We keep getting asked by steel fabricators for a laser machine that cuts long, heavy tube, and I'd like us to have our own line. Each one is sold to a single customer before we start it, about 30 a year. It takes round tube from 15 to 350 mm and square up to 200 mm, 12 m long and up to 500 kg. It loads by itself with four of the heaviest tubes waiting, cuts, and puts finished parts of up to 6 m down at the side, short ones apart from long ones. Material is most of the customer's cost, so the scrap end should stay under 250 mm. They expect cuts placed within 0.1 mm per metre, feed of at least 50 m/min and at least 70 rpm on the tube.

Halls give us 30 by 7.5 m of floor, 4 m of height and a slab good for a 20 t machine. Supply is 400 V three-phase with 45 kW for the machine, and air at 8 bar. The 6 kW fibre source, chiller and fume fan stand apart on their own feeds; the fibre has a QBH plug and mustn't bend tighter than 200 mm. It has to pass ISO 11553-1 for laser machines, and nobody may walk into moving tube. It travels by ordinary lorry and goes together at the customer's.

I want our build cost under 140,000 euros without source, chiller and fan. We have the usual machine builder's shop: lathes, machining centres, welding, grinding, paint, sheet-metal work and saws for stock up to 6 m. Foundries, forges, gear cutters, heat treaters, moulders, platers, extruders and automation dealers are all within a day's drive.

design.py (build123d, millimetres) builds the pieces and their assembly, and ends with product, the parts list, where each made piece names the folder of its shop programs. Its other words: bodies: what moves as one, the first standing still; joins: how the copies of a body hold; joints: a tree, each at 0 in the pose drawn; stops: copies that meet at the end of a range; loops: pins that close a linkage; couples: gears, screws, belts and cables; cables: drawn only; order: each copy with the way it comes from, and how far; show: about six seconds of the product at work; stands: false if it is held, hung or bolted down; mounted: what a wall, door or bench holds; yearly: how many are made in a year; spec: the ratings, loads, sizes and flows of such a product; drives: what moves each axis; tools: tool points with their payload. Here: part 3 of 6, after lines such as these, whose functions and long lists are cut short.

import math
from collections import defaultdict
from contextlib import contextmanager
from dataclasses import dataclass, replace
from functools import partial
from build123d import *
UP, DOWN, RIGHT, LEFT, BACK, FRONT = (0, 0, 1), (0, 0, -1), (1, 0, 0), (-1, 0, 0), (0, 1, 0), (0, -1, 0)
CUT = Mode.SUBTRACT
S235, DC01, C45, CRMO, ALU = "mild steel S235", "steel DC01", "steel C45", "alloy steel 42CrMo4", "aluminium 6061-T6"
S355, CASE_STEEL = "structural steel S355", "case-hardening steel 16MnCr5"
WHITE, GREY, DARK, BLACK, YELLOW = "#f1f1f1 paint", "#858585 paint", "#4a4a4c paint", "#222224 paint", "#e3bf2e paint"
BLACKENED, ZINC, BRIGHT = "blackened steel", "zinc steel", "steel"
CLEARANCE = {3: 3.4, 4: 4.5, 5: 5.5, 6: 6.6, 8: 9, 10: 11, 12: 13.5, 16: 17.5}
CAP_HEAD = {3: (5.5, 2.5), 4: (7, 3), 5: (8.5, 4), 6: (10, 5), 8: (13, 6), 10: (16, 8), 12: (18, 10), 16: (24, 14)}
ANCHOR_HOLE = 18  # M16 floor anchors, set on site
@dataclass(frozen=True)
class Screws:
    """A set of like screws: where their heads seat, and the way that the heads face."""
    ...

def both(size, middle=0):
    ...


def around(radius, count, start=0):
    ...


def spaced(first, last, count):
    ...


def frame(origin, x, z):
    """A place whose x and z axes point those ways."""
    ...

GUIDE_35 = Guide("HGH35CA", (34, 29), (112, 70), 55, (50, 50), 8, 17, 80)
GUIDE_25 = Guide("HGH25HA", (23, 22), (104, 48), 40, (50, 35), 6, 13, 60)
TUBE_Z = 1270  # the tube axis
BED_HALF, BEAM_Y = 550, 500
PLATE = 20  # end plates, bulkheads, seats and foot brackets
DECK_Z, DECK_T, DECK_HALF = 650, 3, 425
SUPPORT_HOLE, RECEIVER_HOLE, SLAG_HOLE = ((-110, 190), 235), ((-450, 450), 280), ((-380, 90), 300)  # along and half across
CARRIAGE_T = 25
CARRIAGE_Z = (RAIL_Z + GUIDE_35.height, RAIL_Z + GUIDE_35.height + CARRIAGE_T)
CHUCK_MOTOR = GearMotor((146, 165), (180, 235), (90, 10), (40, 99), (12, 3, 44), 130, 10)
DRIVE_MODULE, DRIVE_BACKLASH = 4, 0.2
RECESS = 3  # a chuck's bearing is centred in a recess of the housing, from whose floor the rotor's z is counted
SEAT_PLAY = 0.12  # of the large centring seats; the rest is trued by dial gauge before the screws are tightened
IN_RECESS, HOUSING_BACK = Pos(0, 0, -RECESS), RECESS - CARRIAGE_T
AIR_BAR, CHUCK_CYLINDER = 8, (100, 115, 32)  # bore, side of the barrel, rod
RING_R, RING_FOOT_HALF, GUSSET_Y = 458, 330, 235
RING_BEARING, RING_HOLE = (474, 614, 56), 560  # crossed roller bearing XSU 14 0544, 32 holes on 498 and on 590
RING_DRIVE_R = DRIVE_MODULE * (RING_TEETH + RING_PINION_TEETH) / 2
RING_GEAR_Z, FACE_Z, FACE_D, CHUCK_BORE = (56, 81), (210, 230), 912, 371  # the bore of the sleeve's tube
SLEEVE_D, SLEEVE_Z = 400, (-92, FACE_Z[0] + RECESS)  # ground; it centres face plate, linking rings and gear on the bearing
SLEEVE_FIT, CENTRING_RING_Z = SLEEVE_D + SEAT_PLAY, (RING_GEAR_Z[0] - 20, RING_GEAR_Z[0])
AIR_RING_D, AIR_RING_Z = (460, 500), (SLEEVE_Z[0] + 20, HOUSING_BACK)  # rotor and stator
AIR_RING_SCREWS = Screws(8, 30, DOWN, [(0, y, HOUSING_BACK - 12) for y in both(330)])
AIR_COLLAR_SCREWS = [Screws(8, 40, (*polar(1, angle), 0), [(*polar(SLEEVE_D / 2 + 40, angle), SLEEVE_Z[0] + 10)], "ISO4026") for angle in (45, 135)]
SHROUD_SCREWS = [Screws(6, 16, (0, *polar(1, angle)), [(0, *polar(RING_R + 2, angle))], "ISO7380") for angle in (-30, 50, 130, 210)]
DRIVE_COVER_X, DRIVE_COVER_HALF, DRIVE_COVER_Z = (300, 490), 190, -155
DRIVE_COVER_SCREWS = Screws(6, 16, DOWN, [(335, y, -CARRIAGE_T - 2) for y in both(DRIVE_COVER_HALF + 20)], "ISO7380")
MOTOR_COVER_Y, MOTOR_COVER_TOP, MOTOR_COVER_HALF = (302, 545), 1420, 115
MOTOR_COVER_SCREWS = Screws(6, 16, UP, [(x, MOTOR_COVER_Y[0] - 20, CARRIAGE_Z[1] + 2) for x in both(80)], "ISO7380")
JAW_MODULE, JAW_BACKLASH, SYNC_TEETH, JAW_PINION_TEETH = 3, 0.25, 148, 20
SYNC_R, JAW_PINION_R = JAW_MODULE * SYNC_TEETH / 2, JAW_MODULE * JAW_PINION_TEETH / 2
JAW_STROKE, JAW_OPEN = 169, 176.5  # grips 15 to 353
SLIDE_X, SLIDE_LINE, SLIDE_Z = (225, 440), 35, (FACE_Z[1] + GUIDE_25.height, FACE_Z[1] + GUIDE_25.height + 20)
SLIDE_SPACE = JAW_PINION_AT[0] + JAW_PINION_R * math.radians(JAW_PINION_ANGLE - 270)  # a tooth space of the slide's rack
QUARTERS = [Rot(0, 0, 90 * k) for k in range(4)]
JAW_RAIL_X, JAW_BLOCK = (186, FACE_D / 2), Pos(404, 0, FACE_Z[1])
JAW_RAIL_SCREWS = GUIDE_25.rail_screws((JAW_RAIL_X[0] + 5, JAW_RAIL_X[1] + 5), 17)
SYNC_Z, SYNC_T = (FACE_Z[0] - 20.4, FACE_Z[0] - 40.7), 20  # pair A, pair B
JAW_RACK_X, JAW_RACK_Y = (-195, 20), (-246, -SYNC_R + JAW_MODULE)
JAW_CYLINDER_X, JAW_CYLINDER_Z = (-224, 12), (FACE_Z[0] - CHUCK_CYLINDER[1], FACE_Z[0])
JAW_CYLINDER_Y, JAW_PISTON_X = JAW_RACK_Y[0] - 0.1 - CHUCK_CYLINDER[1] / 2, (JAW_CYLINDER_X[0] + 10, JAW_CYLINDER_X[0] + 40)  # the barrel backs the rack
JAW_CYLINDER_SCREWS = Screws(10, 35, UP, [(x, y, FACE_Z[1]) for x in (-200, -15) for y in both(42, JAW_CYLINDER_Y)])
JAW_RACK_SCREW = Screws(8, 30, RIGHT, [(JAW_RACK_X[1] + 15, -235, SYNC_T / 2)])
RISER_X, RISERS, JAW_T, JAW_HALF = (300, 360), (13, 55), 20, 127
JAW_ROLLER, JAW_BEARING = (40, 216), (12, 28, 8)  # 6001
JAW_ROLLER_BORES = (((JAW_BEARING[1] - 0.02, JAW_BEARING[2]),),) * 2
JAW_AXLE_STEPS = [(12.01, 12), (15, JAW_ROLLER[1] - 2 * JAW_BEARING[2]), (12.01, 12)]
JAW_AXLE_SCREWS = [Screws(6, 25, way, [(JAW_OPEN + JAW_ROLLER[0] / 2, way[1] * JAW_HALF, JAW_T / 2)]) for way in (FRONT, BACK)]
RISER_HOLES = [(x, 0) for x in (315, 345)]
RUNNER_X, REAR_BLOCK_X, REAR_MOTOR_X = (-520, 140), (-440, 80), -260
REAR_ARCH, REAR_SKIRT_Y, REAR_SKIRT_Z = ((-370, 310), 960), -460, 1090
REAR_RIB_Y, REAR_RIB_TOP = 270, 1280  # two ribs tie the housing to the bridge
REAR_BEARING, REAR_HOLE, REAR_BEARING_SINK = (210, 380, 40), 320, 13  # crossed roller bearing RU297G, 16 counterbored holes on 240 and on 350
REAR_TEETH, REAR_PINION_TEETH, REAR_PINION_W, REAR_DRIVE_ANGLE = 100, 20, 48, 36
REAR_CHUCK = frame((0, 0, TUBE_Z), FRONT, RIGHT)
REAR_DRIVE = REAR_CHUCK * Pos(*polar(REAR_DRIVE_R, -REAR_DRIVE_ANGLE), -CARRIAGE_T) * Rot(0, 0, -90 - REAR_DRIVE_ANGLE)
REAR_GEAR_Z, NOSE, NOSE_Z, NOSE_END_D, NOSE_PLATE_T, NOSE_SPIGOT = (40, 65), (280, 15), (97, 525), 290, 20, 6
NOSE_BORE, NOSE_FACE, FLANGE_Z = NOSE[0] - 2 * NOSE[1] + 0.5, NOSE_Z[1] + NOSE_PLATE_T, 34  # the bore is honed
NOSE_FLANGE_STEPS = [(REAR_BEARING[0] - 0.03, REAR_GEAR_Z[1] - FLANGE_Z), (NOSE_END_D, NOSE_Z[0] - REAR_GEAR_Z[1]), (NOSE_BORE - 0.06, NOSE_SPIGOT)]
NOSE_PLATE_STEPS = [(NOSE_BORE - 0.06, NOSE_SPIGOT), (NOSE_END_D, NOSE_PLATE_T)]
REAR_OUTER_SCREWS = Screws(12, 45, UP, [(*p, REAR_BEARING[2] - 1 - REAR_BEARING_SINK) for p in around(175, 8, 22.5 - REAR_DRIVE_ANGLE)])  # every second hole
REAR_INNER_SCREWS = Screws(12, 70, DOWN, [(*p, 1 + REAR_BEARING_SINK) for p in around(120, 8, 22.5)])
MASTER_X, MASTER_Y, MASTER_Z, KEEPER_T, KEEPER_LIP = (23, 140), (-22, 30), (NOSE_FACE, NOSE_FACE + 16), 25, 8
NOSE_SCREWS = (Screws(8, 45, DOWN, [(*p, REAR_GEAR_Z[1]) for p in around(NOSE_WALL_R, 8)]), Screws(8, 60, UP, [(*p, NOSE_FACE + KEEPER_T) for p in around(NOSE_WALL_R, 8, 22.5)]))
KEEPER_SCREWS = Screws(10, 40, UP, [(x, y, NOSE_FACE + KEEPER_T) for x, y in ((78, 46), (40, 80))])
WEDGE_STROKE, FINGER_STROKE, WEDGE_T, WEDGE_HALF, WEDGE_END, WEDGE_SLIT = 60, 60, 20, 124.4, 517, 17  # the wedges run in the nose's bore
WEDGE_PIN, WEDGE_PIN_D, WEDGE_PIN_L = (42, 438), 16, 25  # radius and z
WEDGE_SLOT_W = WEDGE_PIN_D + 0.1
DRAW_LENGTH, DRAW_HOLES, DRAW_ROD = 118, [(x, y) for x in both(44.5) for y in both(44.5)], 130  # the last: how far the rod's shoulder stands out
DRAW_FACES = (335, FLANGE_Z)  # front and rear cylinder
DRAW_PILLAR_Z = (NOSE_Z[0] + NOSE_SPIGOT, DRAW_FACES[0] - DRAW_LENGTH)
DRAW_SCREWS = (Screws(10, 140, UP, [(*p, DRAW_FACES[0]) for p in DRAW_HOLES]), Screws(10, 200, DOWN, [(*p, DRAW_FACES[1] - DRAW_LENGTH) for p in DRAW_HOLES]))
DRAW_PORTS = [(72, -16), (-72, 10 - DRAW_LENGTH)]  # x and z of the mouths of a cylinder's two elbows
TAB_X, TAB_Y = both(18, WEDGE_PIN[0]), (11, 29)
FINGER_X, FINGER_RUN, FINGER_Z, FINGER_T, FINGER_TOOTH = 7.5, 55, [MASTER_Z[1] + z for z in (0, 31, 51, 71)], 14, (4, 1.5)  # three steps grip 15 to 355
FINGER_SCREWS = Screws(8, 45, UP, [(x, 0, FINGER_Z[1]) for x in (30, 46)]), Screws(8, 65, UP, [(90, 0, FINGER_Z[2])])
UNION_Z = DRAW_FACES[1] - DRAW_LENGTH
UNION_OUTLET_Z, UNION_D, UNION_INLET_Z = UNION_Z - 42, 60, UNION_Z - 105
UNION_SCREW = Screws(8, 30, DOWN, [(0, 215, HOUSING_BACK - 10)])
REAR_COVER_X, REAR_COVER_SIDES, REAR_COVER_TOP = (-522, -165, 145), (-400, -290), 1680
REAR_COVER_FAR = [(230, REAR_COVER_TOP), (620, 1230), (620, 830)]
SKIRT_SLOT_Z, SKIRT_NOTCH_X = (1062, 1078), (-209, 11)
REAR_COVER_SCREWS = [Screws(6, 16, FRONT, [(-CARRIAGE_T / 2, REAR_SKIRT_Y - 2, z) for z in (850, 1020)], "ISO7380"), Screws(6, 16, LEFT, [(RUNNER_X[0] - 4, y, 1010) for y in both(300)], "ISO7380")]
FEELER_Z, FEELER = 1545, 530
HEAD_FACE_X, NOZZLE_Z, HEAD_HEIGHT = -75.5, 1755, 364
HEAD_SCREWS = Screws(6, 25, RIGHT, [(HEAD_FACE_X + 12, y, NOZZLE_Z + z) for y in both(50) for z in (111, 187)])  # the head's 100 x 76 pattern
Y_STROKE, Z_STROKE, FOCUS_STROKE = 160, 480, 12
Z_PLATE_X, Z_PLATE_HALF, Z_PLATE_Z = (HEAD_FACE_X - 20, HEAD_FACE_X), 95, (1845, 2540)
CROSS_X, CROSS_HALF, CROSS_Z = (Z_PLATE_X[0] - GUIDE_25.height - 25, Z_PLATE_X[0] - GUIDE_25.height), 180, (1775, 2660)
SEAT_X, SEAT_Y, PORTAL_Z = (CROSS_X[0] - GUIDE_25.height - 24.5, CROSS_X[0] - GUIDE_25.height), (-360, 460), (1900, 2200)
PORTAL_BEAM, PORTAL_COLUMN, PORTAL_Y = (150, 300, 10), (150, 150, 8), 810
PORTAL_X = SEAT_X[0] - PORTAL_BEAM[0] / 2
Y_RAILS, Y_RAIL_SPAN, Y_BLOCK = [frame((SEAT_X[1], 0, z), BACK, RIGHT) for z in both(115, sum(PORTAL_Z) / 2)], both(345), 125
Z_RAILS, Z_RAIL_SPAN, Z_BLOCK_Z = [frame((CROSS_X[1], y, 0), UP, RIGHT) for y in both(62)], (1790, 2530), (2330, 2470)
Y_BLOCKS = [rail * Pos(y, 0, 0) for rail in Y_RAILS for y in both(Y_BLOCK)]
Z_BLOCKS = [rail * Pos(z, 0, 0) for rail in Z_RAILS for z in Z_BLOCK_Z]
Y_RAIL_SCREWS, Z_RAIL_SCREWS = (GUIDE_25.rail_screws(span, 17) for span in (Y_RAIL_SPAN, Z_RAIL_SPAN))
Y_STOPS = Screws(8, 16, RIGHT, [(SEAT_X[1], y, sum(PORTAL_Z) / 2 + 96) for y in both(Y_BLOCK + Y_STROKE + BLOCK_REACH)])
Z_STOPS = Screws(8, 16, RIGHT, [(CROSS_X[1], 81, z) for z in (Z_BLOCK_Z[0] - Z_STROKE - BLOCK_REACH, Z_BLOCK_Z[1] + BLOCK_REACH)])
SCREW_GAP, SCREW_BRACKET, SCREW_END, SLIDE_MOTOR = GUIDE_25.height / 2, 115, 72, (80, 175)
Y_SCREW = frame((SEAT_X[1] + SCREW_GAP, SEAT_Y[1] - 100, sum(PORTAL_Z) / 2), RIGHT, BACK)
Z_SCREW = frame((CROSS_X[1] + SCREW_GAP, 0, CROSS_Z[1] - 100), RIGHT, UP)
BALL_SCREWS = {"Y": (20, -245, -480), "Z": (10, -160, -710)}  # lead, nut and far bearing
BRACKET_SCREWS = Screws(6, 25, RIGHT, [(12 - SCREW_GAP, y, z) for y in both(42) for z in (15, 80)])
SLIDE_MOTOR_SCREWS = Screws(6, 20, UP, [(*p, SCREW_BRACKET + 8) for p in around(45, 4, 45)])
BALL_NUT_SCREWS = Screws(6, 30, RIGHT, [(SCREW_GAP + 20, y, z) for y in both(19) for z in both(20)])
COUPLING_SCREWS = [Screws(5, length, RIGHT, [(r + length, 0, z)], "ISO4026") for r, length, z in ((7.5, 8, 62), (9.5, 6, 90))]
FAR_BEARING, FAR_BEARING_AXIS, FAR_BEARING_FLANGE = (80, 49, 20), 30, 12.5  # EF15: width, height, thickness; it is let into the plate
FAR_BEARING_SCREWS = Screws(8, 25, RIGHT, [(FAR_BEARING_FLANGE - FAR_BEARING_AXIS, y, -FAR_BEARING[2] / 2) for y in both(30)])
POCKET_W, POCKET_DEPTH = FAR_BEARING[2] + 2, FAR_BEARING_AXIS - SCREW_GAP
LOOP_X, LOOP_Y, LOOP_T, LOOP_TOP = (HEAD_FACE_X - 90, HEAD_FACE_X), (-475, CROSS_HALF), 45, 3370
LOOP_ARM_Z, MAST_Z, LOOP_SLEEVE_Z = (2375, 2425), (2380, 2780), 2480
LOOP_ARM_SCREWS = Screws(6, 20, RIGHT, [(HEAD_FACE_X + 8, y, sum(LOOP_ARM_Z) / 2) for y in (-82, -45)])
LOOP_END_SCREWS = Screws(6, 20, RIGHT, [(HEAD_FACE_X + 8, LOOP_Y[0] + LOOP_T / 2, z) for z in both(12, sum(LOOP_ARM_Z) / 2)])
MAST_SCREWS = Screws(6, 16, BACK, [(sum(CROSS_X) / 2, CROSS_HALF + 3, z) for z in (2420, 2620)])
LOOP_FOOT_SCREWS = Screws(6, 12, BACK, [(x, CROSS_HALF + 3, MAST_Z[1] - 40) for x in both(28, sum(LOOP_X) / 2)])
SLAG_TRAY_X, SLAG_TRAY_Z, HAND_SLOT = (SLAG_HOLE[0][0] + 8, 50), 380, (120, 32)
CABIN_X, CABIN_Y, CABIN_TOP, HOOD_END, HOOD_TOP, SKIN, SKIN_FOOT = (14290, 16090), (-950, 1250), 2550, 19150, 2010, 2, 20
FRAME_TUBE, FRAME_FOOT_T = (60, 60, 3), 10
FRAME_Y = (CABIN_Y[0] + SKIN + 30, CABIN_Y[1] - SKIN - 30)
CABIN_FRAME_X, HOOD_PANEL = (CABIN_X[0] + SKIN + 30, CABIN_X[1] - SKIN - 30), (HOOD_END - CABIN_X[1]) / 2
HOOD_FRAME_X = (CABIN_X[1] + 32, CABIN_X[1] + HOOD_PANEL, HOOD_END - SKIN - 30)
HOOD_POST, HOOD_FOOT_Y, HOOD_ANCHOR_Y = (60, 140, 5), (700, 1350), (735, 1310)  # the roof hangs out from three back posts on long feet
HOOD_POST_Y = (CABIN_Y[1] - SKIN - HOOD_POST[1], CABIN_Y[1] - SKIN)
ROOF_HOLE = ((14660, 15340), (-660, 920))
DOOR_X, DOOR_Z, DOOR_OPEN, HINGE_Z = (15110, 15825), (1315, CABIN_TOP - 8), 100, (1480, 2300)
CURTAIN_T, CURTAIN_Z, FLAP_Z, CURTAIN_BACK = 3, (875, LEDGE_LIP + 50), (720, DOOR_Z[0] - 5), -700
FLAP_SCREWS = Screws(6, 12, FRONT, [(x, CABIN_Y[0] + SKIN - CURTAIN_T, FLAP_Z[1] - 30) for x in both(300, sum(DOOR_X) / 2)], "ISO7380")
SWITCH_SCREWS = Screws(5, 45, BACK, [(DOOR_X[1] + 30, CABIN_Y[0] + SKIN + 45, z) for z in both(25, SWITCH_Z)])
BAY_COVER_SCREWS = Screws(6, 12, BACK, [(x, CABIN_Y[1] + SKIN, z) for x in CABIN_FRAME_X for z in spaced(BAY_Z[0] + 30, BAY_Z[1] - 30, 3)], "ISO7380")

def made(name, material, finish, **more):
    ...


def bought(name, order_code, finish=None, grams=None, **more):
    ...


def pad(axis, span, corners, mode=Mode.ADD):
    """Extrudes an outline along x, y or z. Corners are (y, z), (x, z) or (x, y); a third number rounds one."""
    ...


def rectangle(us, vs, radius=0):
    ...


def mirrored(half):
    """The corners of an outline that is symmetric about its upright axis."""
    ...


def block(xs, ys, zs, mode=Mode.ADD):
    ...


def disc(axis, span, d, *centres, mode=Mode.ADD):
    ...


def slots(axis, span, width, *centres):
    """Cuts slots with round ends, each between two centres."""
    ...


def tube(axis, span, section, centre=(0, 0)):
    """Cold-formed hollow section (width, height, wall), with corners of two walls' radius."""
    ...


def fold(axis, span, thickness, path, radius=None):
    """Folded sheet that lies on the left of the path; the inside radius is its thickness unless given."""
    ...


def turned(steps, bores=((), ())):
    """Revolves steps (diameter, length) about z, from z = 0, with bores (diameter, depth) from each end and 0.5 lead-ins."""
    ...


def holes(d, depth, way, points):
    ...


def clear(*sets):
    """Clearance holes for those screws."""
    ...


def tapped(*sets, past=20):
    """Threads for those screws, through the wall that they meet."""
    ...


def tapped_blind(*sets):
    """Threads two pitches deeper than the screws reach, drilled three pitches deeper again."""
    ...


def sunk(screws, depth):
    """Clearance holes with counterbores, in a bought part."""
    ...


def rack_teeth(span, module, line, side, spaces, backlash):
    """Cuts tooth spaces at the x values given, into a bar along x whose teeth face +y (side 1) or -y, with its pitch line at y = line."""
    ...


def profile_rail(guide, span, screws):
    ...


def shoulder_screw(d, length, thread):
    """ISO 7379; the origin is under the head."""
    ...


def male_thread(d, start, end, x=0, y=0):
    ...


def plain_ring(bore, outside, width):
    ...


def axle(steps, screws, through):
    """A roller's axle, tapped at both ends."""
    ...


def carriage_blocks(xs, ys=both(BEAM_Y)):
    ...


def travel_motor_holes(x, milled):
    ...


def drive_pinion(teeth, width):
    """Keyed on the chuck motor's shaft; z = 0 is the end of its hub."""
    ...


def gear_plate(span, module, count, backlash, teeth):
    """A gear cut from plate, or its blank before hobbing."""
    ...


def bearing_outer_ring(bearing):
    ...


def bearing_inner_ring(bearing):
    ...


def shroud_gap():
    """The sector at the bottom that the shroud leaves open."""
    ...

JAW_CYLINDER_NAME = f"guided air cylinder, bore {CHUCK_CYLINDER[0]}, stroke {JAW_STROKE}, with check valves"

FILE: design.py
@bought("Jaw cylinder", JAW_CYLINDER_NAME, "aluminium", 4600, threads=JAW_CYLINDER_SCREWS.threads(20, 39))
def make_jaw_cylinder():
    (bore, side, rod), axis = CHUCK_CYLINDER, (JAW_CYLINDER_Y, sum(JAW_CYLINDER_Z) / 2)
    with BuildPart() as barrel:
        pad("x", JAW_CYLINDER_X, rectangle(both(side / 2, JAW_CYLINDER_Y), JAW_CYLINDER_Z, 3))
        disc("x", (JAW_PISTON_X[0], JAW_PISTON_X[1] + JAW_STROKE), bore, axis, mode=CUT)
        disc("x", (JAW_PISTON_X[1], JAW_CYLINDER_X[1]), rod + 0.1, axis, mode=CUT)
        tapped(JAW_CYLINDER_SCREWS, past=4)
    return barrel.part


@bought("Jaw cylinder rod", JAW_CYLINDER_NAME, "chrome", 2900)
def make_jaw_cylinder_rod():
    axis = (JAW_CYLINDER_Y, sum(JAW_CYLINDER_Z) / 2)
    with BuildPart() as rod:
        disc("x", JAW_PISTON_X, CHUCK_CYLINDER[0] - 0.1, axis)
        disc("x", (JAW_PISTON_X[1], JAW_RACK_X[1]), CHUCK_CYLINDER[2], axis)
        block((JAW_RACK_X[1], JAW_RACK_X[1] + 15), (JAW_CYLINDER_Y - 30, -SYNC_R - 5), (axis[1] - 30, FACE_Z[0] - 1))
        clear(replace(JAW_RACK_SCREW, length=0).moved(*[Pos(0, 0, z) for z in SYNC_Z]))
    return rod.part


def rack_spaces(first, span):
    """The tooth spaces within a span, one of which lies at first."""
    pitch = math.pi * JAW_MODULE
    return [first + k * pitch for k in range(math.floor((span[0] - first) / pitch), math.ceil((span[1] - first) / pitch) + 1)]


@made("Cylinder rack", C45, BLACKENED)
def make_cylinder_rack():
    with BuildPart() as rack:
        block(JAW_RACK_X, JAW_RACK_Y, (0, SYNC_T))
        rack_teeth((0, SYNC_T), JAW_MODULE, -SYNC_R, 1, rack_spaces(0, JAW_RACK_X), JAW_BACKLASH)
        tapped_blind(JAW_RACK_SCREW)
    return rack.part


@bought("Jaw rail", "profile rail HGR25, 270 long", BRIGHT, 870)
def make_jaw_rail():
    return profile_rail(GUIDE_25, JAW_RAIL_X, JAW_RAIL_SCREWS)


def riser_screws(riser):
    return Screws(10, 50 if riser < 20 else 90, UP, [(*p, SLIDE_Z[1] + riser + JAW_T) for p in RISER_HOLES])


@made("Jaw slide", C45, BLACKENED)
def make_jaw_slide():
    with BuildPart() as slide:
        block(SLIDE_X, (-32, SLIDE_LINE + JAW_MODULE), SLIDE_Z)
        rack_teeth(SLIDE_Z, JAW_MODULE, SLIDE_LINE, 1, rack_spaces(SLIDE_SPACE, SLIDE_X), JAW_BACKLASH)
        clear(GUIDE_25.block_screws(20).moved(JAW_BLOCK))
        tapped(riser_screws(RISERS[0]))
    return slide.part


def riser(height):
    with BuildPart() as packing:
        block(RISER_X, both(25), (0, height))
        disc("z", (0, height), CLEARANCE[10], *RISER_HOLES, mode=CUT)
    return packing.part


@made("Low riser", S235, BLACKENED)
def make_low_riser():
    return riser(RISERS[0])


@made("High riser", S235, BLACKENED)
def make_high_riser():
    return riser(RISERS[1])


def jaw_plate(edge):
    """A T-shaped jaw with that inner edge, given from -y to +y."""
    pad("z", (0, JAW_T), [*edge[::-1], (250, -JAW_HALF, 10), (RISER_X[0], -25, 10), (RISER_X[1], -25), (RISER_X[1], 25), (RISER_X[0], 25, 10), (250, JAW_HALF, 10)])
    disc("z", (0, JAW_T), CLEARANCE[10], *RISER_HOLES, mode=CUT)


@made("Roller jaw", C45, BLACKENED)
def make_roller_jaw():
    ear, tip, throat = JAW_ROLLER[1] / 2 + 4, JAW_OPEN + 8, JAW_OPEN + JAW_ROLLER[0] + 4
    with BuildPart() as jaw:
        jaw_plate([(tip, -JAW_HALF), (tip, -ear), (throat, -ear), (throat, ear), (tip, ear), (tip, JAW_HALF)])
        clear(*JAW_AXLE_SCREWS)
    return jaw.part


@made("Gripping jaw", CRMO, BLACKENED)
def make_gripping_jaw():
    with BuildPart() as jaw:
        jaw_plate([(JAW_OPEN + 2.5 * (k % 2 == 0), y) for k, y in enumerate(spaced(-JAW_HALF, JAW_HALF, 43))])
    return jaw.part


@made("Jaw roller", C45, BLACKENED)
def make_jaw_roller():
    with BuildPart() as roller:
        turned([JAW_ROLLER], JAW_ROLLER_BORES)
        disc("z", (0, JAW_ROLLER[1]), 24, mode=CUT)
    return roller.part


@made("Jaw axle", C45, BLACKENED)
def make_jaw_axle():
    return axle(JAW_AXLE_STEPS, JAW_AXLE_SCREWS[0], JAW_HALF - JAW_ROLLER[1] / 2 - 4)


@bought("Jaw bearing inner ring", "BEARING 6001")
def make_jaw_bearing_inner_ring():
    return plain_ring(JAW_BEARING[0], 17.1, JAW_BEARING[2])


@bought("Jaw bearing outer ring", "BEARING 6001")
def make_jaw_bearing_outer_ring():
    return plain_ring(17.2, *JAW_BEARING[1:])


AIR_RING_NAME = "four-way rotary air ring, bore 400, PTFE seals, with push-in outlets on its rotor"


@bought("Air ring", AIR_RING_NAME, WHITE, 5800)
def make_air_ring():
    flange = (HOUSING_BACK - 12, HOUSING_BACK)
    with BuildPart() as stator:
        disc("z", (AIR_RING_Z[0] + 0.1, AIR_RING_Z[1]), AIR_RING_D[1])
        disc("z", flange, RING_HOLE + 6)
        pad("z", flange, rectangle(both(22), both(348), 10))
        disc("z", AIR_RING_Z, AIR_RING_D[0] + 0.1, mode=CUT)
        clear(AIR_RING_SCREWS)
    return stator.part


@bought("Air ring rotor", AIR_RING_NAME, "aluminium", 8400, threads=[t for screws in AIR_COLLAR_SCREWS for t in screws.threads(0, screws.length)])
def make_air_ring_rotor():
    with BuildPart() as rotor:
        disc("z", AIR_RING_Z, AIR_RING_D[0])
        disc("z", (SLEEVE_Z[0], AIR_RING_Z[0]), AIR_RING_D[0] + 20)
        disc("z", SLEEVE_Z, SLEEVE_FIT, mode=CUT)
        tapped(*AIR_COLLAR_SCREWS, past=2)
    return rotor.part


@made("Chuck shroud", DC01, WHITE)
def make_chuck_shroud():
    with BuildPart() as shroud:
        span = (-CARRIAGE_T / 2, FACE_Z[0] + CARRIAGE_T / 2 - 5)
        disc("x", span, 2 * RING_R + 4)
        disc("x", span, 2 * RING_R, mode=CUT)
        pad("x", span, shroud_gap(), CUT)
        clear(*SHROUD_SCREWS)
    return shroud.part


@made("Drive cover", DC01, WHITE)
def make_drive_cover():
    half, foot = DRIVE_COVER_HALF, -CARRIAGE_T
    with BuildPart() as cover:
        fold("x", DRIVE_COVER_X, 2, [(half + 35, foot), (half - 2, foot), (half - 2, DRIVE_COVER_Z + 2), (2 - half, DRIVE_COVER_Z + 2), (2 - half, foot), (-half - 35, foot)])
        for ys in ((half - 3, half + 40), (-half - 40, 3 - half)):  # the feet stop short of the cheek
            block((DRIVE_COVER_X[0] + 70, DRIVE_COVER_X[1]), ys, (foot - 8, foot), CUT)
        pad("z", (DRIVE_COVER_Z - 1, DRIVE_COVER_Z + 3), rectangle((DRIVE_COVER_X[0] - 80, RING_DRIVE_R + 78), both(78), 60), CUT)
        clear(DRIVE_COVER_SCREWS)
    return cover.part


@made("Drive cover cheek", DC01, WHITE)
def make_drive_cover_cheek():
    with BuildPart() as cheek:
        face, half = DRIVE_COVER_X[1] + 4.5, DRIVE_COVER_HALF + 2
        fold("z", (DRIVE_COVER_Z, 70), 2, [(425, -half), (face, -half), (face, half), (425, half)])
    return cheek.part


@made("Motor cover", DC01, WHITE)
def make_motor_cover():
    (near, far), foot = MOTOR_COVER_Y, CARRIAGE_Z[1]
    with BuildPart() as cover:
        fold("x", both(MOTOR_COVER_HALF), 2, [(near - 35, foot), (near + 2, foot), (near + 2, MOTOR_COVER_TOP - 2), (far - 2, MOTOR_COVER_TOP - 2), (far - 2, MOTOR_COVER_TOP - 40)])
        clear(MOTOR_COVER_SCREWS)
    return cover.part


@made("Motor cover back", DC01, WHITE)
def make_motor_cover_back():
    with BuildPart() as back:
        block(both(MOTOR_COVER_HALF), (MOTOR_COVER_Y[1], MOTOR_COVER_Y[1] + 2), (CARRIAGE_Z[1] + 140, MOTOR_COVER_TOP - 10))
    return back.part


@made("Motor cover cheek", DC01, WHITE)
def make_motor_cover_cheek():
    (near, far), foot = MOTOR_COVER_Y, CARRIAGE_Z[1]
    with BuildPart() as cheek:
        pad("x", both(1), [(near, foot + 15), (far, foot + 15), (far, MOTOR_COVER_TOP, 4), (near, MOTOR_COVER_TOP, 4)])
    return cheek.part


# ---------------------------------------------------------------- Rear chuck

REAR_BEARING_NAME = "crossed roller bearing RU297G, sealed"


def runner(ys):
    pad("z", CARRIAGE_Z, rectangle(RUNNER_X, ys, 15))
    clear(GUIDE_35.block_screws(CARRIAGE_T).moved(*carriage_blocks(REAR_BLOCK_X)))


@made("Front runner", S235, DARK)
def make_front_runner():
    with BuildPart() as plate:
        runner((-BED_HALF - 10, REAR_ARCH[0][0]))
    return plate.part


@made("Back runner", S235, DARK)
def make_back_runner(milled=True):
    with BuildPart() as plate:
        runner((REAR_ARCH[0][1], BED_HALF + 10))
        travel_motor_holes(REAR_MOTOR_X, milled)
    return plate.part


def arch(span, crown):
    """A cross plate that stands on both runners and clears the lowered supports."""
    ((near, far), high), foot = REAR_ARCH, CARRIAGE_Z[1]
    pad("x", span, [(REAR_SKIRT_Y, foot), (near, foot), (near, high, 50), (far, high, 50), (far, foot), (455, foot), *crown, (REAR_SKIRT_Y, REAR_SKIRT_Z - 30)])


@made("Rear housing", S235, DARK)
def make_rear_housing(milled=True):
    with BuildPart() as housing:
        arch((-CARRIAGE_T, 0), [(455, 1130, 40), (170, 1510, 60), (-283, 1510, 30), (-283, REAR_SKIRT_Z - 30, 20)])
        holes(REAR_HOLE, CARRIAGE_T, RIGHT, [(0, 0, TUBE_Z)])
        holes(CLEARANCE[8], CARRIAGE_T, RIGHT, [(0, y, z) for y in (-230, 180) for z in (1010, 1090)])  # to hold it on the router
        holes(CHUCK_MOTOR.pilot[0], CARRIAGE_T, LEFT, [REAR_DRIVE.position])
        clear(CHUCK_MOTOR.screws(CARRIAGE_T).moved(REAR_DRIVE))
        tapped(REAR_OUTER_SCREWS.moved(REAR_CHUCK * IN_RECESS), UNION_SCREW.moved(REAR_CHUCK * IN_RECESS))
        if milled:
            holes(REAR_BEARING[1] + SEAT_PLAY, RECESS, RIGHT, [(0, 0, TUBE_Z)])
            tapped_blind(REAR_COVER_SCREWS[0])
    return housing.part


@made("Rear rib", S235, DARK)
def make_rear_rib():
    front, back, low = -CARRIAGE_T, RUNNER_X[0] + 18, REAR_ARCH[1] + 5
    with BuildPart() as rib:
        pad("y", both(PLATE / 2), [(back, low), (front, low), (front, REAR_RIB_TOP), (front - 75, REAR_RIB_TOP), (back, REAR_SKIRT_Z - 30)])
    return rib.part


@made("Rear bridge", S235, DARK)
def make_rear_bridge():
    with BuildPart() as bridge:
        arch((RUNNER_X[0] - 2, RUNNER_X[0] + 18), [(455, REAR_SKIRT_Z - 30, 20)])
        tapped(REAR_COVER_SCREWS[1])
    return bridge.part


@bought("Rear bearing outer ring", REAR_BEARING_NAME, BRIGHT, 12000)
def make_rear_bearing_outer_ring():
    with BuildPart() as ring:
        bearing_outer_ring(REAR_BEARING)
        sunk(REAR_OUTER_SCREWS, REAR_BEARING_SINK)
    return ring.part


@bought("Rear bearing inner ring", REAR_BEARING_NAME, BRIGHT, 9300)
def make_rear_bearing_inner_ring():
    with BuildPart() as ring:
        bearing_inner_ring(REAR_BEARING)
        sunk(REAR_INNER_SCREWS, REAR_BEARING_SINK)
    return ring.part


@made("Spindle gear", CRMO, BLACKENED)
def make_spindle_gear(teeth=True):
    with BuildPart() as gear:
        gear_plate(REAR_GEAR_Z, DRIVE_MODULE, REAR_TEETH, DRIVE_BACKLASH, teeth)
        disc("z", REAR_GEAR_Z, REAR_BEARING[0], mode=CUT)
        holes(CAP_HEAD[8][0] + 2, REAR_GEAR_Z[1], UP, NOSE_SCREWS[0].seats)  # room for their heads
        disc("z", REAR_GEAR_Z, CLEARANCE[8], *around(170, 4), mode=CUT)  # to hold it on the router
        clear(REAR_INNER_SCREWS)
    return gear.part


@made("Spindle pinion", CRMO, BLACKENED)
def make_spindle_pinion():
    return drive_pinion(REAR_PINION_TEETH, REAR_PINION_W)


@made("Nose flange", C45, BLACKENED)
def make_nose_flange():
    here, span = Pos(0, 0, -FLANGE_Z), (0, DRAW_PILLAR_Z[0] - FLANGE_Z)
    with BuildPart() as flange:  # its long spigot centres the gear and sits in the bearing
        turned(NOSE_FLANGE_STEPS)
        disc("z", span, CHUCK_CYLINDER[2] + 3, mode=CUT)
        disc("z", span, CLEARANCE[10], *[(x, 0) for x, _ in DRAW_PORTS], mode=CUT)  # for the front cylinder's hoses
        clear(DRAW_SCREWS[1].moved(here), NOSE_SCREWS[0].moved(here))
        tapped_blind(REAR_INNER_SCREWS.moved(here))
    return flange.part


def wedge_pin_seat():
    return frame((WEDGE_PIN[0], TAB_Y[0] - WEDGE_PIN_L, WEDGE_PIN[1]), UP, FRONT)


@made("Nose tube", S235, "#3a3a3c paint")
def make_nose_tube():
    with BuildPart() as nose:
        disc("z", NOSE_Z, NOSE[0])
        disc("z", NOSE_Z, NOSE_BORE, mode=CUT)
        tapped_blind(*NOSE_SCREWS)
        for seat in (Plane(turn * wedge_pin_seat()) for turn in QUARTERS):  # the wedge pins go in here
            holes(1.5 * WEDGE_PIN_D + 2, NOSE[0] / 2, -seat.z_dir, [seat.origin])
    return nose.part


def tab_slots():
    """The two centres of each slot in the nose plate."""
    return [[tuple((turn * Pos(x, sum(TAB_Y) / 2, 0)).position)[:2] for x in (TAB_X[0] + 2, TAB_X[1] - 2 + FINGER_STROKE)] for turn in QUARTERS]


TAB_SLOT_W = TAB_Y[1] - TAB_Y[0] + 2

@made("Nose plate", C45, BLACKENED)
def make_nose_plate():
    here = Pos(0, 0, NOSE_SPIGOT - NOSE_Z[1])
    with BuildPart() as plate:
        turned(NOSE_PLATE_STEPS)
        slots("z", (0, NOSE_SPIGOT + NOSE_PLATE_T), TAB_SLOT_W, *tab_slots())
        clear(NOSE_SCREWS[1].moved(here))
        tapped(KEEPER_SCREWS.moved(*[here * turn for turn in QUARTERS]))
    return plate.part


DRAW_CYLINDER_NAME = f"compact air cylinder, bore {CHUCK_CYLINDER[0]}, stroke {WEDGE_STROKE}, non-rotating, with check valves in its elbows"


@bought("Draw cylinder", DRAW_CYLINDER_NAME, "aluminium", 2400, threads=Screws(16, 0, DOWN, [(0, 0, -DRAW_LENGTH)]).threads(0, 16))
def make_draw_cylinder():
    bore, side, rod = CHUCK_CYLINDER
    with BuildPart() as barrel:  # z = 0 is its rod's end
        pad("z", (-DRAW_LENGTH, 0), rectangle(both(side / 2), both(side / 2), 5))
        for x, z in DRAW_PORTS:
            block((0, x + math.copysign(6, x)), both(7), (z, z + 14))
        disc("z", (-38 - WEDGE_STROKE, -14), bore, mode=CUT)
        disc("z", (-14, 0), rod + 0.1, mode=CUT)
        disc("z", (-DRAW_LENGTH, 16 - DRAW_LENGTH), 16, mode=CUT)
        disc("z", (-DRAW_LENGTH, 0), CLEARANCE[10], *DRAW_HOLES, mode=CUT)
    return barrel.part


@bought("Draw cylinder rod", DRAW_CYLINDER_NAME, "chrome", 1500, threads=male_thread(12, DRAW_ROD, DRAW_ROD + 16))
def make_draw_cylinder_rod():
    with BuildPart() as rod:
        disc("z", (-38, -14), CHUCK_CYLINDER[0] - 0.1)
        disc("z", (-14, DRAW_ROD), CHUCK_CYLINDER[2])
        disc("z", (DRAW_ROD, DRAW_ROD + 16), 12)
    return rod.part


@made("Cylinder pillar", C45, BLACKENED)
def make_cylinder_pillar():
    here = Pos(-DRAW_HOLES[0][0], -DRAW_HOLES[0][1], -DRAW_PILLAR_Z[0])
    with BuildPart() as pillar:
        turned([(20, DRAW_PILLAR_Z[1] - DRAW_PILLAR_Z[0])])
        tapped_blind(*[screws.moved(here) for screws in DRAW_SCREWS])
    return pillar.part


def wedge_slots():
    (r, z) = WEDGE_PIN
    return [[(side * r, z), (side * (r + FINGER_STROKE), z + WEDGE_STROKE)] for side in (1, -1)]


def wedge(seat, half, milled):
    """A plate with a cam slot for each of two jaws, screwed onto the rod whose shoulder lies at that z."""
    with BuildPart() as plate:
        pad("y", both(WEDGE_T / 2), mirrored(half))
        if milled:
            slots("y", both(WEDGE_T / 2), WEDGE_SLOT_W, *wedge_slots())
        if seat < DRAW_FACES[0]:
            disc("y", both(WEDGE_T), CLEARANCE[8], *[(x, z) for x in both(92) for z in (250, 390)], mode=CUT)  # to hold it on the mill
        tapped_blind(Screws(12, 16, DOWN, [(0, 0, seat)]))
    return plate.part


@made("Short wedge", CRMO, BLACKENED)
def make_short_wedge(milled=True):
    seat, low = DRAW_FACES[0] + DRAW_ROD, WEDGE_PIN[1] - 20
    return wedge(seat, [(WEDGE_SLIT, seat), (WEDGE_SLIT, low), (WEDGE_HALF, low, 10), (WEDGE_HALF, WEDGE_END, 5)], milled)


@made("Long wedge", CRMO, BLACKENED)
def make_long_wedge(milled=True):
    seat, window, shoulder = DRAW_FACES[1] + DRAW_ROD, CHUCK_CYLINDER[1] / 2 + 2.5, DRAW_FACES[0] + WEDGE_STROKE + 5
    return wedge(seat, [(WEDGE_HALF, seat, 10), (WEDGE_HALF, WEDGE_END, 5), (WEDGE_SLIT, WEDGE_END, 5), (WEDGE_SLIT, shoulder + 15, 10), (window, shoulder, 10), (window, seat + 45, 10)], milled)


@made("Master jaw", CASE_STEEL, BLACKENED)
def make_master_jaw():
    with BuildPart() as jaw:  # slides on the nose plate under two keepers
        block(MASTER_X, MASTER_Y, MASTER_Z)
        tapped(*FINGER_SCREWS)
    return jaw.part


@made("Jaw tab", S355, BLACKENED)
def make_jaw_tab():
    with BuildPart() as tab:  # butt-welded right through; the bead is dressed flush
        block(TAB_X, TAB_Y, (WEDGE_PIN[1] - 16, MASTER_Z[0]))
        disc("y", TAB_Y, 12, WEDGE_PIN, mode=CUT)
    return tab.part


def keeper_corner():
    """Where the flanks of two neighbouring jaws meet, with their running play."""
    return 0.05 - MASTER_Y[0], 0.05 + MASTER_Y[1], 0.05 + MASTER_Z[1]


@made("Jaw keeper", C45, BLACKENED)
def make_jaw_keeper(milled=True):
    (x, y, z), span = keeper_corner(), (NOSE_FACE, NOSE_FACE + KEEPER_T)
    with BuildPart() as keeper:  # a quadrant between two jaws, with a lip over each
        disc("z", span, NOSE_END_D)
        block((x - KEEPER_LIP, NOSE_END_D), (y - KEEPER_LIP, NOSE_END_D), span, Mode.INTERSECT)
        if milled:
            pad("z", (NOSE_FACE, z), [(0, 0), (NOSE_END_D, 0), (NOSE_END_D, y), (x, y), (x, NOSE_END_D), (0, NOSE_END_D)], CUT)
        clear(KEEPER_SCREWS, NOSE_SCREWS[1])
    return keeper.part


@bought("Wedge pin", f"shoulder screw ISO 7379 {WEDGE_PIN_D} x {WEDGE_PIN_L}, M12", BLACKENED, 90, threads=male_thread(12, -WEDGE_PIN_L, -WEDGE_PIN_L - 16.8))
def make_wedge_pin():
    return shoulder_screw(WEDGE_PIN_D, WEDGE_PIN_L, 12)


@made("Stepped finger", CRMO, BLACKENED)
def make_stepped_finger():
    (pitch, depth), stairs = FINGER_TOOTH, []
    for k, (low, high) in enumerate(zip(FINGER_Z, FINGER_Z[1:])):  # each riser has teeth that bite the tube
        heights = spaced(low, high, 2 * round((high - low) / pitch) + 1)
        stairs += [(FINGER_X + FINGER_RUN * k + depth * (j % 2 == 0), z, 0.5 * (j % 2 == 0 and FINGER_Z[0] < z < high - 1)) for j, z in enumerate(heights)]
    with BuildPart() as finger:
        pad("y", both(FINGER_T / 2), [*stairs, (MASTER_X[1], FINGER_Z[-1]), (MASTER_X[1], FINGER_Z[0])])
        clear(*FINGER_SCREWS)
    return finger.part


UNION_NAME = "four-way rotary air union with torque arm"


@bought("Union rotor", UNION_NAME, BRIGHT, 1100, threads=male_thread(16, UNION_Z, UNION_Z + 14))
def make_union_rotor():
    with BuildPart() as rotor:
        disc("z", (UNION_INLET_Z - 10, UNION_Z), 30)
        disc("z", both(10, UNION_OUTLET_Z), UNION_D)  # with a push-in outlet on each side
        disc("z", (UNION_Z, UNION_Z + 14), 16)
    return rotor.part


@bought("Union stator", UNION_NAME, "aluminium", 950)
def make_union_stator():
    (_, y, lug), arm = UNION_SCREW.seats[0], UNION_OUTLET_Z - 25
    with BuildPart() as stator:
        disc("z", (UNION_INLET_Z - 20, UNION_OUTLET_Z - 10.1), UNION_D)
        pad("x", both(12), [(0, arm - 10), (y - 12, arm - 10), (y - 12, lug), (y + 14, lug), (y + 14, HOUSING_BACK), (y - 22, HOUSING_BACK), (y - 22, arm), (0, arm)])
        disc("z", (UNION_INLET_Z - 10.1, UNION_Z), 30.1, mode=CUT)
        clear(UNION_SCREW)
    return stator.part


def rear_cover_outline(side):
    """From the near skirt over the top to the far side, for a near wall at y = side."""
    return [(REAR_SKIRT_Y - 2, CARRIAGE_Z[1] + 10), (REAR_SKIRT_Y - 2, REAR_SKIRT_Z), (side, REAR_SKIRT_Z), (side, REAR_COVER_TOP), *REAR_COVER_FAR]


def rear_hood(span, side, slot):
    """Its near skirt has a slot under the shoulder and a notch at the foot."""
    skirt, foot = both(3, REAR_SKIRT_Y - 1), CARRIAGE_Z[1] + 10
    fold("x", span, 2, rear_cover_outline(side)[::-1])
    pad("y", skirt, rectangle(slot, SKIRT_SLOT_Z, 3), CUT)
    for x in SKIRT_NOTCH_X:
        pad("y", skirt, rectangle(both(15, x), both(25, foot), 5), CUT)


@made("Spindle hood", DC01, WHITE)
def make_spindle_hood():
    with BuildPart() as hood:
        rear_hood((REAR_COVER_X[1], REAR_COVER_X[2] - 2), REAR_COVER_SIDES[1], (REAR_COVER_X[1] + 10, 90))
        clear(REAR_COVER_SCREWS[0])
    return hood.part


@made("Motor hood", DC01, WHITE)
def make_motor_hood():
    with BuildPart() as hood:
        rear_hood(REAR_COVER_X[:2], REAR_COVER_SIDES[0], (REAR_COVER_X[0] + 12, REAR_COVER_X[1] - 10))
    return hood.part


@made("Hood step", DC01, WHITE)
def make_hood_step():
    with BuildPart() as step:
        block((REAR_COVER_X[1], REAR_COVER_X[1] + 2), REAR_COVER_SIDES, (REAR_SKIRT_Z + 2, REAR_COVER_TOP - 4))
    return step.part


@made("Spindle hood face", DC01, WHITE)
def make_spindle_hood_face():
    outline, half, span = rear_cover_outline(REAR_COVER_SIDES[1]), NOSE[0] / 2 + 10, (REAR_COVER_X[2] - 2, REAR_COVER_X[2])
    with BuildPart() as face:
        pad("x", span, [*outline, (400, outline[-1][1]), (330, 1110, 20), (half, 1110, 10), (half, TUBE_Z + half, half - 1), (-half, TUBE_Z + half, half - 1), (-half, 1110, 10), (-250, 1110, 20), (-340, outline[0][1])])
        disc("x", span, CLEARANCE[16], (0, FEELER_Z), mode=CUT)
    return face.part


@made("Motor hood back", DC01, WHITE)
def make_motor_hood_back():
    outline, ((near, far), high), span = rear_cover_outline(REAR_COVER_SIDES[0]), REAR_ARCH, (REAR_COVER_X[0] - 2, REAR_COVER_X[0])
    with BuildPart() as back:
        pad("x", span, [*outline, (far, outline[-1][1]), (far, high, 50), (near, high, 50), (near, outline[0][1])])
        for z in spaced(1250, 1550, 7):  # vents
            pad("x", span, rectangle((-330, 130), both(6, z), 5), CUT)
        clear(REAR_COVER_SCREWS[1])
    return back.part


@bought("Tube feeler", "tube end sensor 24 V on a 500 wand, M16", "#55555a plastic", 700, threads=male_thread(16, 0, -22))
def make_tube_feeler():
    with BuildPart() as feeler:
        disc("z", (0, 45), 90)
        disc("z", (45, FEELER - 40), 28)
        disc("z", (FEELER - 40, FEELER), 45)
        disc("z", (-22, 0), 16)
    return feeler.part


# ---------------------------------------------------------------- Portal, head slides and cutting head


def nut_screws(axis, through):
    seats = [(SCREW_GAP + through, y, z + BALL_SCREWS[axis][1]) for _, y, z in BALL_NUT_SCREWS.seats]
    return replace(BALL_NUT_SCREWS, length=through + 10, seats=seats)


def screw_seats(axis):
    """The screws that hold both bearings of a ball screw."""
    return BRACKET_SCREWS, FAR_BEARING_SCREWS.moved(Pos(0, 0, BALL_SCREWS[axis][2]))


def bearing_pocket(axis, place):
    """The centres of the pocket that brings the far bearing to the screw's height."""
    return [(place * Pos(-SCREW_GAP, y, BALL_SCREWS[axis][2] - FAR_BEARING[2] / 2)).position for y in both(FAR_BEARING[0] / 2 - 1)]


def cut_bearing_pocket(axis, place):
    start, end = bearing_pocket(axis, place)
    slots("x", (start.X - POCKET_DEPTH, start.X), POCKET_W, ((start.Y, start.Z), (end.Y, end.Z)))


@made("Portal foot", S235, DARK)
def make_portal_foot():
    with BuildPart() as foot:
        pad("z", (0, PLATE), rectangle(both(190), both(80), 15))
        disc("z", (0, PLATE), ANCHOR_HOLE + 4, *[(x, y) for x in both(145) for y in both(42)], mode=CUT)
    return foot.part


@made("Portal column", S235, DARK)
def make_portal_column():
    with BuildPart() as column:
        tube("z", (PLATE, PORTAL_Z[0]), PORTAL_COLUMN)
    return column.part


@made("Portal beam", S235, DARK)
def make_portal_beam():
    with BuildPart() as beam:
        tube("y", both(PORTAL_Y + PORTAL_COLUMN[1] / 2), PORTAL_BEAM, (PORTAL_X, sum(PORTAL_Z) / 2))
    return beam.part


@made("Portal seat", S235, DARK)
def make_portal_seat():
    with BuildPart() as seat:  # ground flat on the welded portal
        block(SEAT_X, SEAT_Y, PORTAL_Z)
        cut_bearing_pocket("Y", Y_SCREW)
        tapped(Y_RAIL_SCREWS.moved(*Y_RAILS), Y_STOPS, *[screws.moved(Y_SCREW) for screws in screw_seats("Y")])
    return seat.part


@made("Cross slide", ALU, "black anodised aluminium")
def make_cross_slide():
    with BuildPart() as plate:
        pad("x", CROSS_X, rectangle(both(CROSS_HALF), CROSS_Z, 15))
        cut_bearing_pocket("Z", Z_SCREW)
        clear(GUIDE_25.block_screws(25).moved(*Y_BLOCKS), nut_screws("Y", 25).moved(Y_SCREW))
        tapped(Z_RAIL_SCREWS.moved(*Z_RAILS), Z_STOPS, *[screws.moved(Z_SCREW) for screws in screw_seats("Z")])
        tapped_blind(MAST_SCREWS)
    return plate.part


@made("Head slide", ALU, "aluminium")
def make_head_slide():
    with BuildPart() as plate:
        pad("x", Z_PLATE_X, rectangle(both(Z_PLATE_HALF), Z_PLATE_Z, 10))
        clear(GUIDE_25.block_screws(20).moved(*Z_BLOCKS), nut_screws("Z", 20).moved(Z_SCREW))
        tapped(HEAD_SCREWS, LOOP_ARM_SCREWS)
    return plate.part


@bought("Y rail", "profile rail HGR25, 690 long", BRIGHT, 2200)
def make_y_rail():
    return profile_rail(GUIDE_25, Y_RAIL_SPAN, Y_RAIL_SCREWS)


@bought("Z rail", "profile rail HGR25, 740 long", BRIGHT, 2370)
def make_z_rail():
    return profile_rail(GUIDE_25, Z_RAIL_SPAN, Z_RAIL_SCREWS)


def ball_screw(axis):
    far = BALL_SCREWS[axis][2]
    with BuildPart() as screw:  # drawn plain, at its outside diameter
        disc("z", (far + 0.5, -0.05), 20)
        disc("z", (far - 20, SCREW_END), 15)
    return screw.part


def ball_nut():
    with BuildPart() as nut:
        block((2 - SCREW_GAP, SCREW_GAP), both(27), both(30))
        disc("z", both(30), 20.1, mode=CUT)
        tapped(BALL_NUT_SCREWS, past=4)
    return nut.part


for letter, (lead, _, far) in BALL_SCREWS.items():
    code = f"ground ball screw 20 x {lead}, {SCREW_END - far + 20} long, with nut in housing"
    bought(f"{letter} ball screw", code, BRIGHT, round(2.4 * (SCREW_END - far), -1))(partial(ball_screw, letter))
    bought(f"{letter} ball nut", code, BLACKENED, 780, threads=BALL_NUT_SCREWS.threads(20, 34))(ball_nut)


@bought("Screw bracket", "ball screw bracket MBA15 with paired angular-contact bearings", BLACKENED, 1900, threads=SLIDE_MOTOR_SCREWS.threads(8, 23))
def make_screw_bracket():
    with BuildPart() as bracket:
        block(both(SCREW_GAP + 2.5, 2.5), both(34), (0, SCREW_BRACKET - 15))
        block((-SCREW_GAP, 12 - SCREW_GAP), both(50), (0, SCREW_BRACKET - 15))
        pad("z", (SCREW_BRACKET - 15, SCREW_BRACKET), rectangle(both(SLIDE_MOTOR[0] / 2), both(SLIDE_MOTOR[0] / 2), 4))
        disc("z", (0, 50), 15.03, mode=CUT)
        disc("z", (50, SCREW_BRACKET), 37, mode=CUT)
        disc("z", (SCREW_BRACKET - 4, SCREW_BRACKET), 70, mode=CUT)
        block((0, SCREW_GAP + 5), both(15), (50, SCREW_BRACKET - 15), CUT)  # window to the coupling
        clear(BRACKET_SCREWS)
        tapped(SLIDE_MOTOR_SCREWS, past=3)
    return bracket.part


@bought("Screw support", "ball screw support unit EF15", BLACKENED, 330)
def make_screw_support():
    (width, height, thickness), foot = FAR_BEARING, -FAR_BEARING_AXIS
    with BuildPart() as support:
        block((foot, foot + FAR_BEARING_FLANGE), both(width / 2), (-thickness, 0))
        block((foot, foot + height), both(20.5), (-thickness, 0))
        disc("z", (-thickness, 0), 15.03, mode=CUT)
        clear(FAR_BEARING_SCREWS)
    return support.part


@bought("Screw coupling", "disc coupling 34 x 50, bores 15 and 19, with set screws", "aluminium", 90, threads=[t for screws in COUPLING_SCREWS for t in screws.threads(-1, screws.length)])
def make_screw_coupling():
    with BuildPart() as coupling:
        disc("z", (50.05, 100), 34)
        disc("z", (50, SCREW_END), 15, mode=CUT)
        disc("z", (SCREW_END, 100), 19, mode=CUT)
        for screws in COUPLING_SCREWS:
            holes(screws.d, 17, RIGHT, [(17, 0, screws.seats[0][2])])
    return coupling.part


SLIDE_MOTOR_NAME = "servo motor 750 W 2.4 N m with brake and absolute encoder"


@bought("Slide motor", SLIDE_MOTOR_NAME, BLACK, 3400)
def make_slide_motor():
    (side, length), face = SLIDE_MOTOR, SCREW_BRACKET
    with BuildPart() as motor:
        disc("z", (face - 3, face), 69.97)
        pad("z", (face, face + 8), rectangle(both(side / 2), both(side / 2), 4))
        pad("z", (face + 8, face + length), mirrored([(side / 2 - 26, -side / 2), (side / 2, 26 - side / 2), (side / 2, side / 2 - 26), (side / 2 - 26, side / 2)]))
        disc("x", (side / 2, side / 2 + 15), 22, (0, face + length - 40))  # power and feedback socket
        disc("z", (face - 3, face + 100), 19.1, mode=CUT)
        clear(SLIDE_MOTOR_SCREWS)
    return motor.part


@bought("Slide motor shaft", SLIDE_MOTOR_NAME, BRIGHT, 300)
def make_slide_motor_shaft():
    with BuildPart() as shaft:
        disc("z", (SCREW_BRACKET - 35, SCREW_BRACKET + 99.9), 19)
    return shaft.part


HEAD_NAME = "fibre laser cutting head 6 kW, QBH, f 150, capacitive nozzle, with 24 V focus servo motor"
LENS_Z = NOZZLE_Z + 150


@bought("Cutting head", HEAD_NAME, "black anodised aluminium", 5600)
def make_cutting_head():
    top = NOZZLE_Z + HEAD_HEIGHT
    with BuildPart() as head:
        with BuildSketch(Plane.XZ):  # nozzle, ceramic ring, sensor cone, and the fibre's socket
            Polygon(*[(r, NOZZLE_Z + z) for r, z in ((0, 0), (3, 0), (14, 14), (14, 30), (30, 75), (30, 100), (0, 100))], align=None)
            Polygon((0, top - 50), (24, top - 50), (24, top), (16, top), (16, top + 110), (0, top + 110), align=None)
        revolve(axis=Axis.Z)
        pad("z", (NOZZLE_Z + 95, top - 45), rectangle((HEAD_FACE_X, 44.5), both(42), 5))
        block((HEAD_FACE_X, HEAD_FACE_X + 12), both(60), (NOZZLE_Z + 100, NOZZLE_Z + 198))
        disc("z", (NOZZLE_Z, top), 3, mode=CUT)
        disc("z", both(10 + FOCUS_STROKE, LENS_Z), 48, mode=CUT)
        clear(HEAD_SCREWS)
    return head.part


@bought("Lens carrier", HEAD_NAME, "aluminium", 60)
def make_lens_carrier():
    return plain_ring(37, 47.9, 20)


ROOF_CHAIN = "energy chain 90 x 45, radius 305"


def loop_legs():
    return (LOOP_Y[0], LOOP_Y[0] + LOOP_T), (LOOP_Y[1] - LOOP_T, LOOP_Y[1])


@bought("Roof chain", ROOF_CHAIN, "#1c1c1e plastic", 2600, threads=LOOP_FOOT_SCREWS.threads(3, 11))
def make_roof_chain():
    radius, foot = (LOOP_Y[1] - LOOP_Y[0]) / 2, MAST_Z[1] - 80

    def band(inset, span, mode):
        near, far = (both(LOOP_T / 2 - inset, sum(leg) / 2) for leg in loop_legs())
        outside, inside = radius - inset - 1, radius - LOOP_T + inset - 1
        pad("x", span, [(near[0], LOOP_SLEEVE_Z), (near[0], LOOP_TOP - inset, outside), (far[1], LOOP_TOP - inset, outside), (far[1], foot),
                        (far[0], foot), (far[0], LOOP_TOP - LOOP_T + inset, inside), (near[1], LOOP_TOP - LOOP_T + inset, inside), (near[1], LOOP_SLEEVE_Z)], mode)

    with BuildPart() as chain:
        band(0, LOOP_X, Mode.ADD)
        band(3, (LOOP_X[0] + 4, LOOP_X[1] - 4), CUT)
        block((LOOP_X[0] + 4, LOOP_X[1] - 4), (LOOP_Y[1] - 8, LOOP_Y[1]), (foot, MAST_Z[1]))
        tapped(LOOP_FOOT_SCREWS, past=0)
    return chain.part


@bought("Roof chain end", ROOF_CHAIN, "#1c1c1e plastic", 500, threads=LOOP_END_SCREWS.threads(8, 20))
def make_roof_chain_end():
    y, (low, high) = sum(loop_legs()[0]) / 2, LOOP_ARM_Z
    with BuildPart() as end:
        block((LOOP_X[0] + 4.1, LOOP_X[1] - 4.1), both(LOOP_T / 2 - 3.1, y), (high, LOOP_SLEEVE_Z + Z_STROKE + 60))
        block(LOOP_X, both(LOOP_T / 2, y), (low, LOOP_SLEEVE_Z - 5))
        block((LOOP_X[0] + 7, LOOP_X[1] - 14), both(LOOP_T / 2 - 6, y), (low, LOOP_TOP), CUT)
        tapped(LOOP_END_SCREWS, past=0)
    return end.part


@made("Chain arm", S235, ZINC)
def make_chain_arm():
    with BuildPart() as arm:
        block((HEAD_FACE_X, HEAD_FACE_X + 8), (LOOP_Y[0], -30), LOOP_ARM_Z)
        clear(LOOP_ARM_SCREWS, LOOP_END_SCREWS)
    return arm.part


@made("Chain mast", DC01, "#a9a9a9 paint")
def make_chain_mast():
    (left, right), tip = both(52, sum(LOOP_X) / 2), CROSS_HALF + 60
    with BuildPart() as mast:
        fold("z", MAST_Z, 3, [(left, tip), (left, CROSS_HALF), (right, CROSS_HALF), (right, tip)])
        clear(MAST_SCREWS, LOOP_FOOT_SCREWS)
    return mast.part


def slag_tray_sides():
    return SLAG_TRAY_X, SLAG_HOLE[1] - 8, DECK_Z + DECK_T


@made("Slag tray", S235, BLACK)
def make_slag_tray():
    xs, half, rim = slag_tray_sides()
    with BuildPart() as tray:
        fold("x", xs, 3, [(-half - 45, rim), (-half, rim), (40 - half, SLAG_TRAY_Z), (half - 40, SLAG_TRAY_Z), (half, rim), (half + 45, rim)])
    return tray.part


@made("Slag tray end", S235, BLACK)
def make_slag_tray_end():
    _, half, rim = slag_tray_sides()
    with BuildPart() as end:
        pad("x", (0, 3), mirrored([(half - 40, SLAG_TRAY_Z, 6), (half - 1, rim - 7)]))
        slots("x", (0, 3), HAND_SLOT[1], [(y, rim - 50) for y in both((HAND_SLOT[0] - HAND_SLOT[1]) / 2)])
    return end.part


# ---------------------------------------------------------------- Cabin, hood and console


def sawn(axis, span, section=FRAME_TUBE):
    with BuildPart() as length:
        tube(axis, span, section)
    return length.part


def under_roof(top):
    """The height of the middle of the tubes under a roof."""
    return top - SKIN - FRAME_TUBE[1] / 2


@made("Frame foot", S235, WHITE)
def make_frame_foot():
    with BuildPart() as foot:
        pad("z", (0, FRAME_FOOT_T), rectangle(both(30), (-30, 100), 6))
        disc("z", (0, FRAME_FOOT_T), ANCHOR_HOLE, (0, 68), mode=CUT)
    return foot.part


@made("Cabin post", S235, WHITE)
def make_cabin_post():
    with BuildPart() as post:
        tube("z", (FRAME_FOOT_T, under_roof(CABIN_TOP) - 30), FRAME_TUBE)
        tapped(BAY_COVER_SCREWS.moved(Pos(-CABIN_FRAME_X[0], -FRAME_Y[1], 0)), past=0)
    return post.part


@made("Hood post", S235, WHITE)
def make_hood_post():
    with BuildPart() as post:
        tube("z", (PLATE, under_roof(HOOD_TOP) - 30), HOOD_POST, (0, sum(HOOD_POST_Y) / 2))
    return post.part


@made("Hood foot", S235, WHITE)
def make_hood_foot():
    with BuildPart() as foot:
        block(both(HOOD_POST[0] / 2), HOOD_FOOT_Y, (0, PLATE))
        disc("z", (0, PLATE), ANCHOR_HOLE + 4, *[(0, y) for y in HOOD_ANCHOR_Y], mode=CUT)
    return foot.part


@made("Foot gusset", S235, WHITE)
def make_foot_gusset():
    toe, post = HOOD_ANCHOR_Y[0] + 45, HOOD_POST_Y[0]
    with BuildPart() as gusset:
        pad("x", both(5), [(toe, PLATE), (post, PLATE), (post, 400), (post - 25, 400), (toe, PLATE + 25)])
    return gusset.part


@made("Cabin beam", S235, WHITE)
def make_cabin_beam():
    return sawn("x", (CABIN_FRAME_X[0] - 30, CABIN_FRAME_X[1] + 30))


@made("Hood beam", S235, WHITE)
def make_hood_beam():
    return sawn("x", (HOOD_FRAME_X[0] - 30, HOOD_FRAME_X[2] + 30))


@made("Roof joist", S235, WHITE)
def make_roof_joist():
    return sawn("y", (FRAME_Y[0] + 30, FRAME_Y[1] - 30))


@made("Hood brace", S235, WHITE)
def make_hood_brace():
    y, z = HOOD_POST_Y[0], under_roof(HOOD_TOP) - 30
    with BuildPart() as brace:
        pad("x", both(5), [(y, z), (y - 900, z), (y - 900, z - 30), (y - 350, z - 140, 200), (y - 30, z - 700), (y, z - 700)])
    return brace.part


@made("Door sill", S235, WHITE)
def make_door_sill():
    with BuildPart() as sill:
        block((DOOR_X[0] - 5, DOOR_X[1] + 60), (CABIN_Y[0] + SKIN, CABIN_Y[0] + SKIN + 10), (FLAP_Z[1] - 60, FLAP_Z[1]))
        tapped(FLAP_SCREWS)
    return sill.part


@made("Door jamb", S235, WHITE)
def make_door_jamb():
    with BuildPart() as jamb:
        block((DOOR_X[1] + 5, DOOR_X[1] + 60), (CABIN_Y[0] + SKIN, CABIN_Y[0] + SKIN + 10), (FLAP_Z[1], under_roof(CABIN_TOP) - 30))
        tapped(SWITCH_SCREWS, past=0)
    return jamb.part


def skin(axis, face, inward, corners):
    """A flat skin whose outside lies at that coordinate."""
    pad(axis, (face, face + inward * SKIN), corners)


@made("Cabin roof", DC01, WHITE)
def make_cabin_roof():
    with BuildPart() as roof:
        skin("z", CABIN_TOP, -1, rectangle(CABIN_X, CABIN_Y))
        pad("z", (CABIN_TOP - SKIN, CABIN_TOP), rectangle(*ROOF_HOLE, 10), CUT)
    return roof.part
